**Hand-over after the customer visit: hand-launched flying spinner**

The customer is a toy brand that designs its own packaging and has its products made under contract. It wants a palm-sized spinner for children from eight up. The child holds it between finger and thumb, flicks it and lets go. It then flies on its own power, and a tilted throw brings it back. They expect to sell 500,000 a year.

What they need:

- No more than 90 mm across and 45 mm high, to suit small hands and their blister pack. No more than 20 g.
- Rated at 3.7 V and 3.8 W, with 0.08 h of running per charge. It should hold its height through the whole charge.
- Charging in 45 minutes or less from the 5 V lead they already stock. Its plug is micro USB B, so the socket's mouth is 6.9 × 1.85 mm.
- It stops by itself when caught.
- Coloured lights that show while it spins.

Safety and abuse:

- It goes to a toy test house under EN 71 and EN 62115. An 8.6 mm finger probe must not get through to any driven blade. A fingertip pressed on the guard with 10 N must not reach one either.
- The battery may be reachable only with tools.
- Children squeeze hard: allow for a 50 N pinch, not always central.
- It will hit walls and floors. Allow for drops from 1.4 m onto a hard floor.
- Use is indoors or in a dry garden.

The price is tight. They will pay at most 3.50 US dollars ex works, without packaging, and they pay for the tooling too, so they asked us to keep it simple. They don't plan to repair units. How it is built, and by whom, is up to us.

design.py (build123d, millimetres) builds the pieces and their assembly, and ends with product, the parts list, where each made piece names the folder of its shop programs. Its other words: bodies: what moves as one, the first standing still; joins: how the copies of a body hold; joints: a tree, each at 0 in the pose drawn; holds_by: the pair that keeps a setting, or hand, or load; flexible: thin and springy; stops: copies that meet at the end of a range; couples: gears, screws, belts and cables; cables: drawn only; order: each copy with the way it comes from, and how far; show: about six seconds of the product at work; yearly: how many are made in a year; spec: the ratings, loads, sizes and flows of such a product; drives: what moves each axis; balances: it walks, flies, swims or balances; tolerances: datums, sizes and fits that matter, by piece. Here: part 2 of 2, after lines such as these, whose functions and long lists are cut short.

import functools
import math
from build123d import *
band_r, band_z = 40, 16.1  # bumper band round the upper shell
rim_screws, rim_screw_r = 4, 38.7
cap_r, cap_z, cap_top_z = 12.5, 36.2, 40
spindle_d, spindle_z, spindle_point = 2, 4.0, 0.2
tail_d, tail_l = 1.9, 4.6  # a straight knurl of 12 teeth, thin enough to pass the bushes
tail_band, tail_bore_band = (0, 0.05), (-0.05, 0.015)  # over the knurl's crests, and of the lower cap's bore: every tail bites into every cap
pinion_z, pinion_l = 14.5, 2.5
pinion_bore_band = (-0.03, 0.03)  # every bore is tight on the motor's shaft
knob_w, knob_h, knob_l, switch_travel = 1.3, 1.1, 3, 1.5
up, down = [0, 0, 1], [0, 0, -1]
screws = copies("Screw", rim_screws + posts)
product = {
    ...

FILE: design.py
    "order": [
        {"put": ["Upper shell-1"]},
        {"put": ["Bush-3"], "from": down, "travel": 12},
        {"group": "motor", "steps": [{"put": ["Motor-1", "Motor shaft-1"]}, {"put": ["Pinion-1"], "from": down, "travel": 6}]},
        {"put": ["@motor"], "from": up, "travel": 25},
        {"put": ["LED strip-1"], "from": down, "travel": 20},
        {"group": "cell", "steps": [{"put": ["Cell-1"]}, {"put": ["Cell pad-1"], "from": up, "travel": 5}, {"put": ["Cell shield-1"], "from": [1, 0, 0], "travel": 5}]},
        {"put": ["@cell"], "from": up, "travel": 22},
        {"group": "board", "steps": [{"put": ["Main board-1"]}, {"put": ["USB socket-1"], "from": down, "travel": 6}, {"put": ["Switch-1", "Switch slider-1"], "from": down, "travel": 6}, {"put": ["Cell shield-2"], "from": down, "travel": 5}]},
        # A jig holds the board above the tower, where each lead is in view as it is pushed through its hole and soldered, the cell's plus last.
        # The loops then fold into the room on both sides of the motor
        {"put": ["@board"], "from": up, "travel": 10},
        {"group": "cover", "steps": [{"put": ["Hub cover-1"]}, {"put": ["Bush-4"], "from": up, "travel": 5}]},
        {"put": ["@cover"], "from": up, "travel": 8},
        {"put": screws[rim_screws:], "from": up, "travel": 10},
        {"group": "spindle", "steps": [{"put": ["Spindle-1"]}, {"put": ["Upper cap-1"], "from": up, "travel": 6}]},
        # The upper cap lies in a nest with the spindle upright: hub, washers and rotor drop onto it, and the lower cap locks the stack at once
        {"put": ["@spindle"], "from": up, "travel": 35},
        {"put": ["Thrust washer-2"], "from": down, "travel": 15},
        {"group": "rotor", "steps": [{"put": ["Gear wheel-1"]}, {"put": ["Bush-1"], "from": down, "travel": 5}, {"put": ["Bush-2"], "from": up, "travel": 6}, {"put": ["Propeller-1"], "from": down, "travel": 8}]},
        {"put": ["@rotor"], "from": down, "travel": 16},
        {"put": ["Thrust washer-1"], "from": down, "travel": 8},
        {"put": ["Lower cap-1"], "from": down, "travel": 10},
        {"put": ["Lower shell-1"], "from": down, "travel": 15},
        {"put": screws[:rim_screws], "from": up, "travel": 10},
    ],
    "show": [
        {"move": {"switch": switch_travel}, "seconds": 0.6},
        {"light": True, "seconds": 0.4},
        {"move": {"cage": 180}, "seconds": 1},
        {"move": {"cage": 1080, "propeller": 4500}, "seconds": 4, "steady": True},
    ],
    # The lower cap's bore alone locks the stack on the spindle, and the pinion's alone holds it on the motor
    "tolerances": {
        "Lower cap": {"features": [{"at": [0, 0, spindle_z + tail_l / 2], "size": [*tail_bore_band]}]},
        "Spindle": {"features": [{"at": [tail_d / 2, 0, tail_l / 2], "size": [*tail_band]}]},
        "Pinion": {"features": [{"at": [0, 0, pinion_l / 2], "size": [*pinion_bore_band]}]},
    },
    "spec": {"size": [2 * band_r, 2 * band_r, cap_top_z], "grams": 18, "volts": 3.7, "watts": 3.8, "run_hours": 0.08},
}
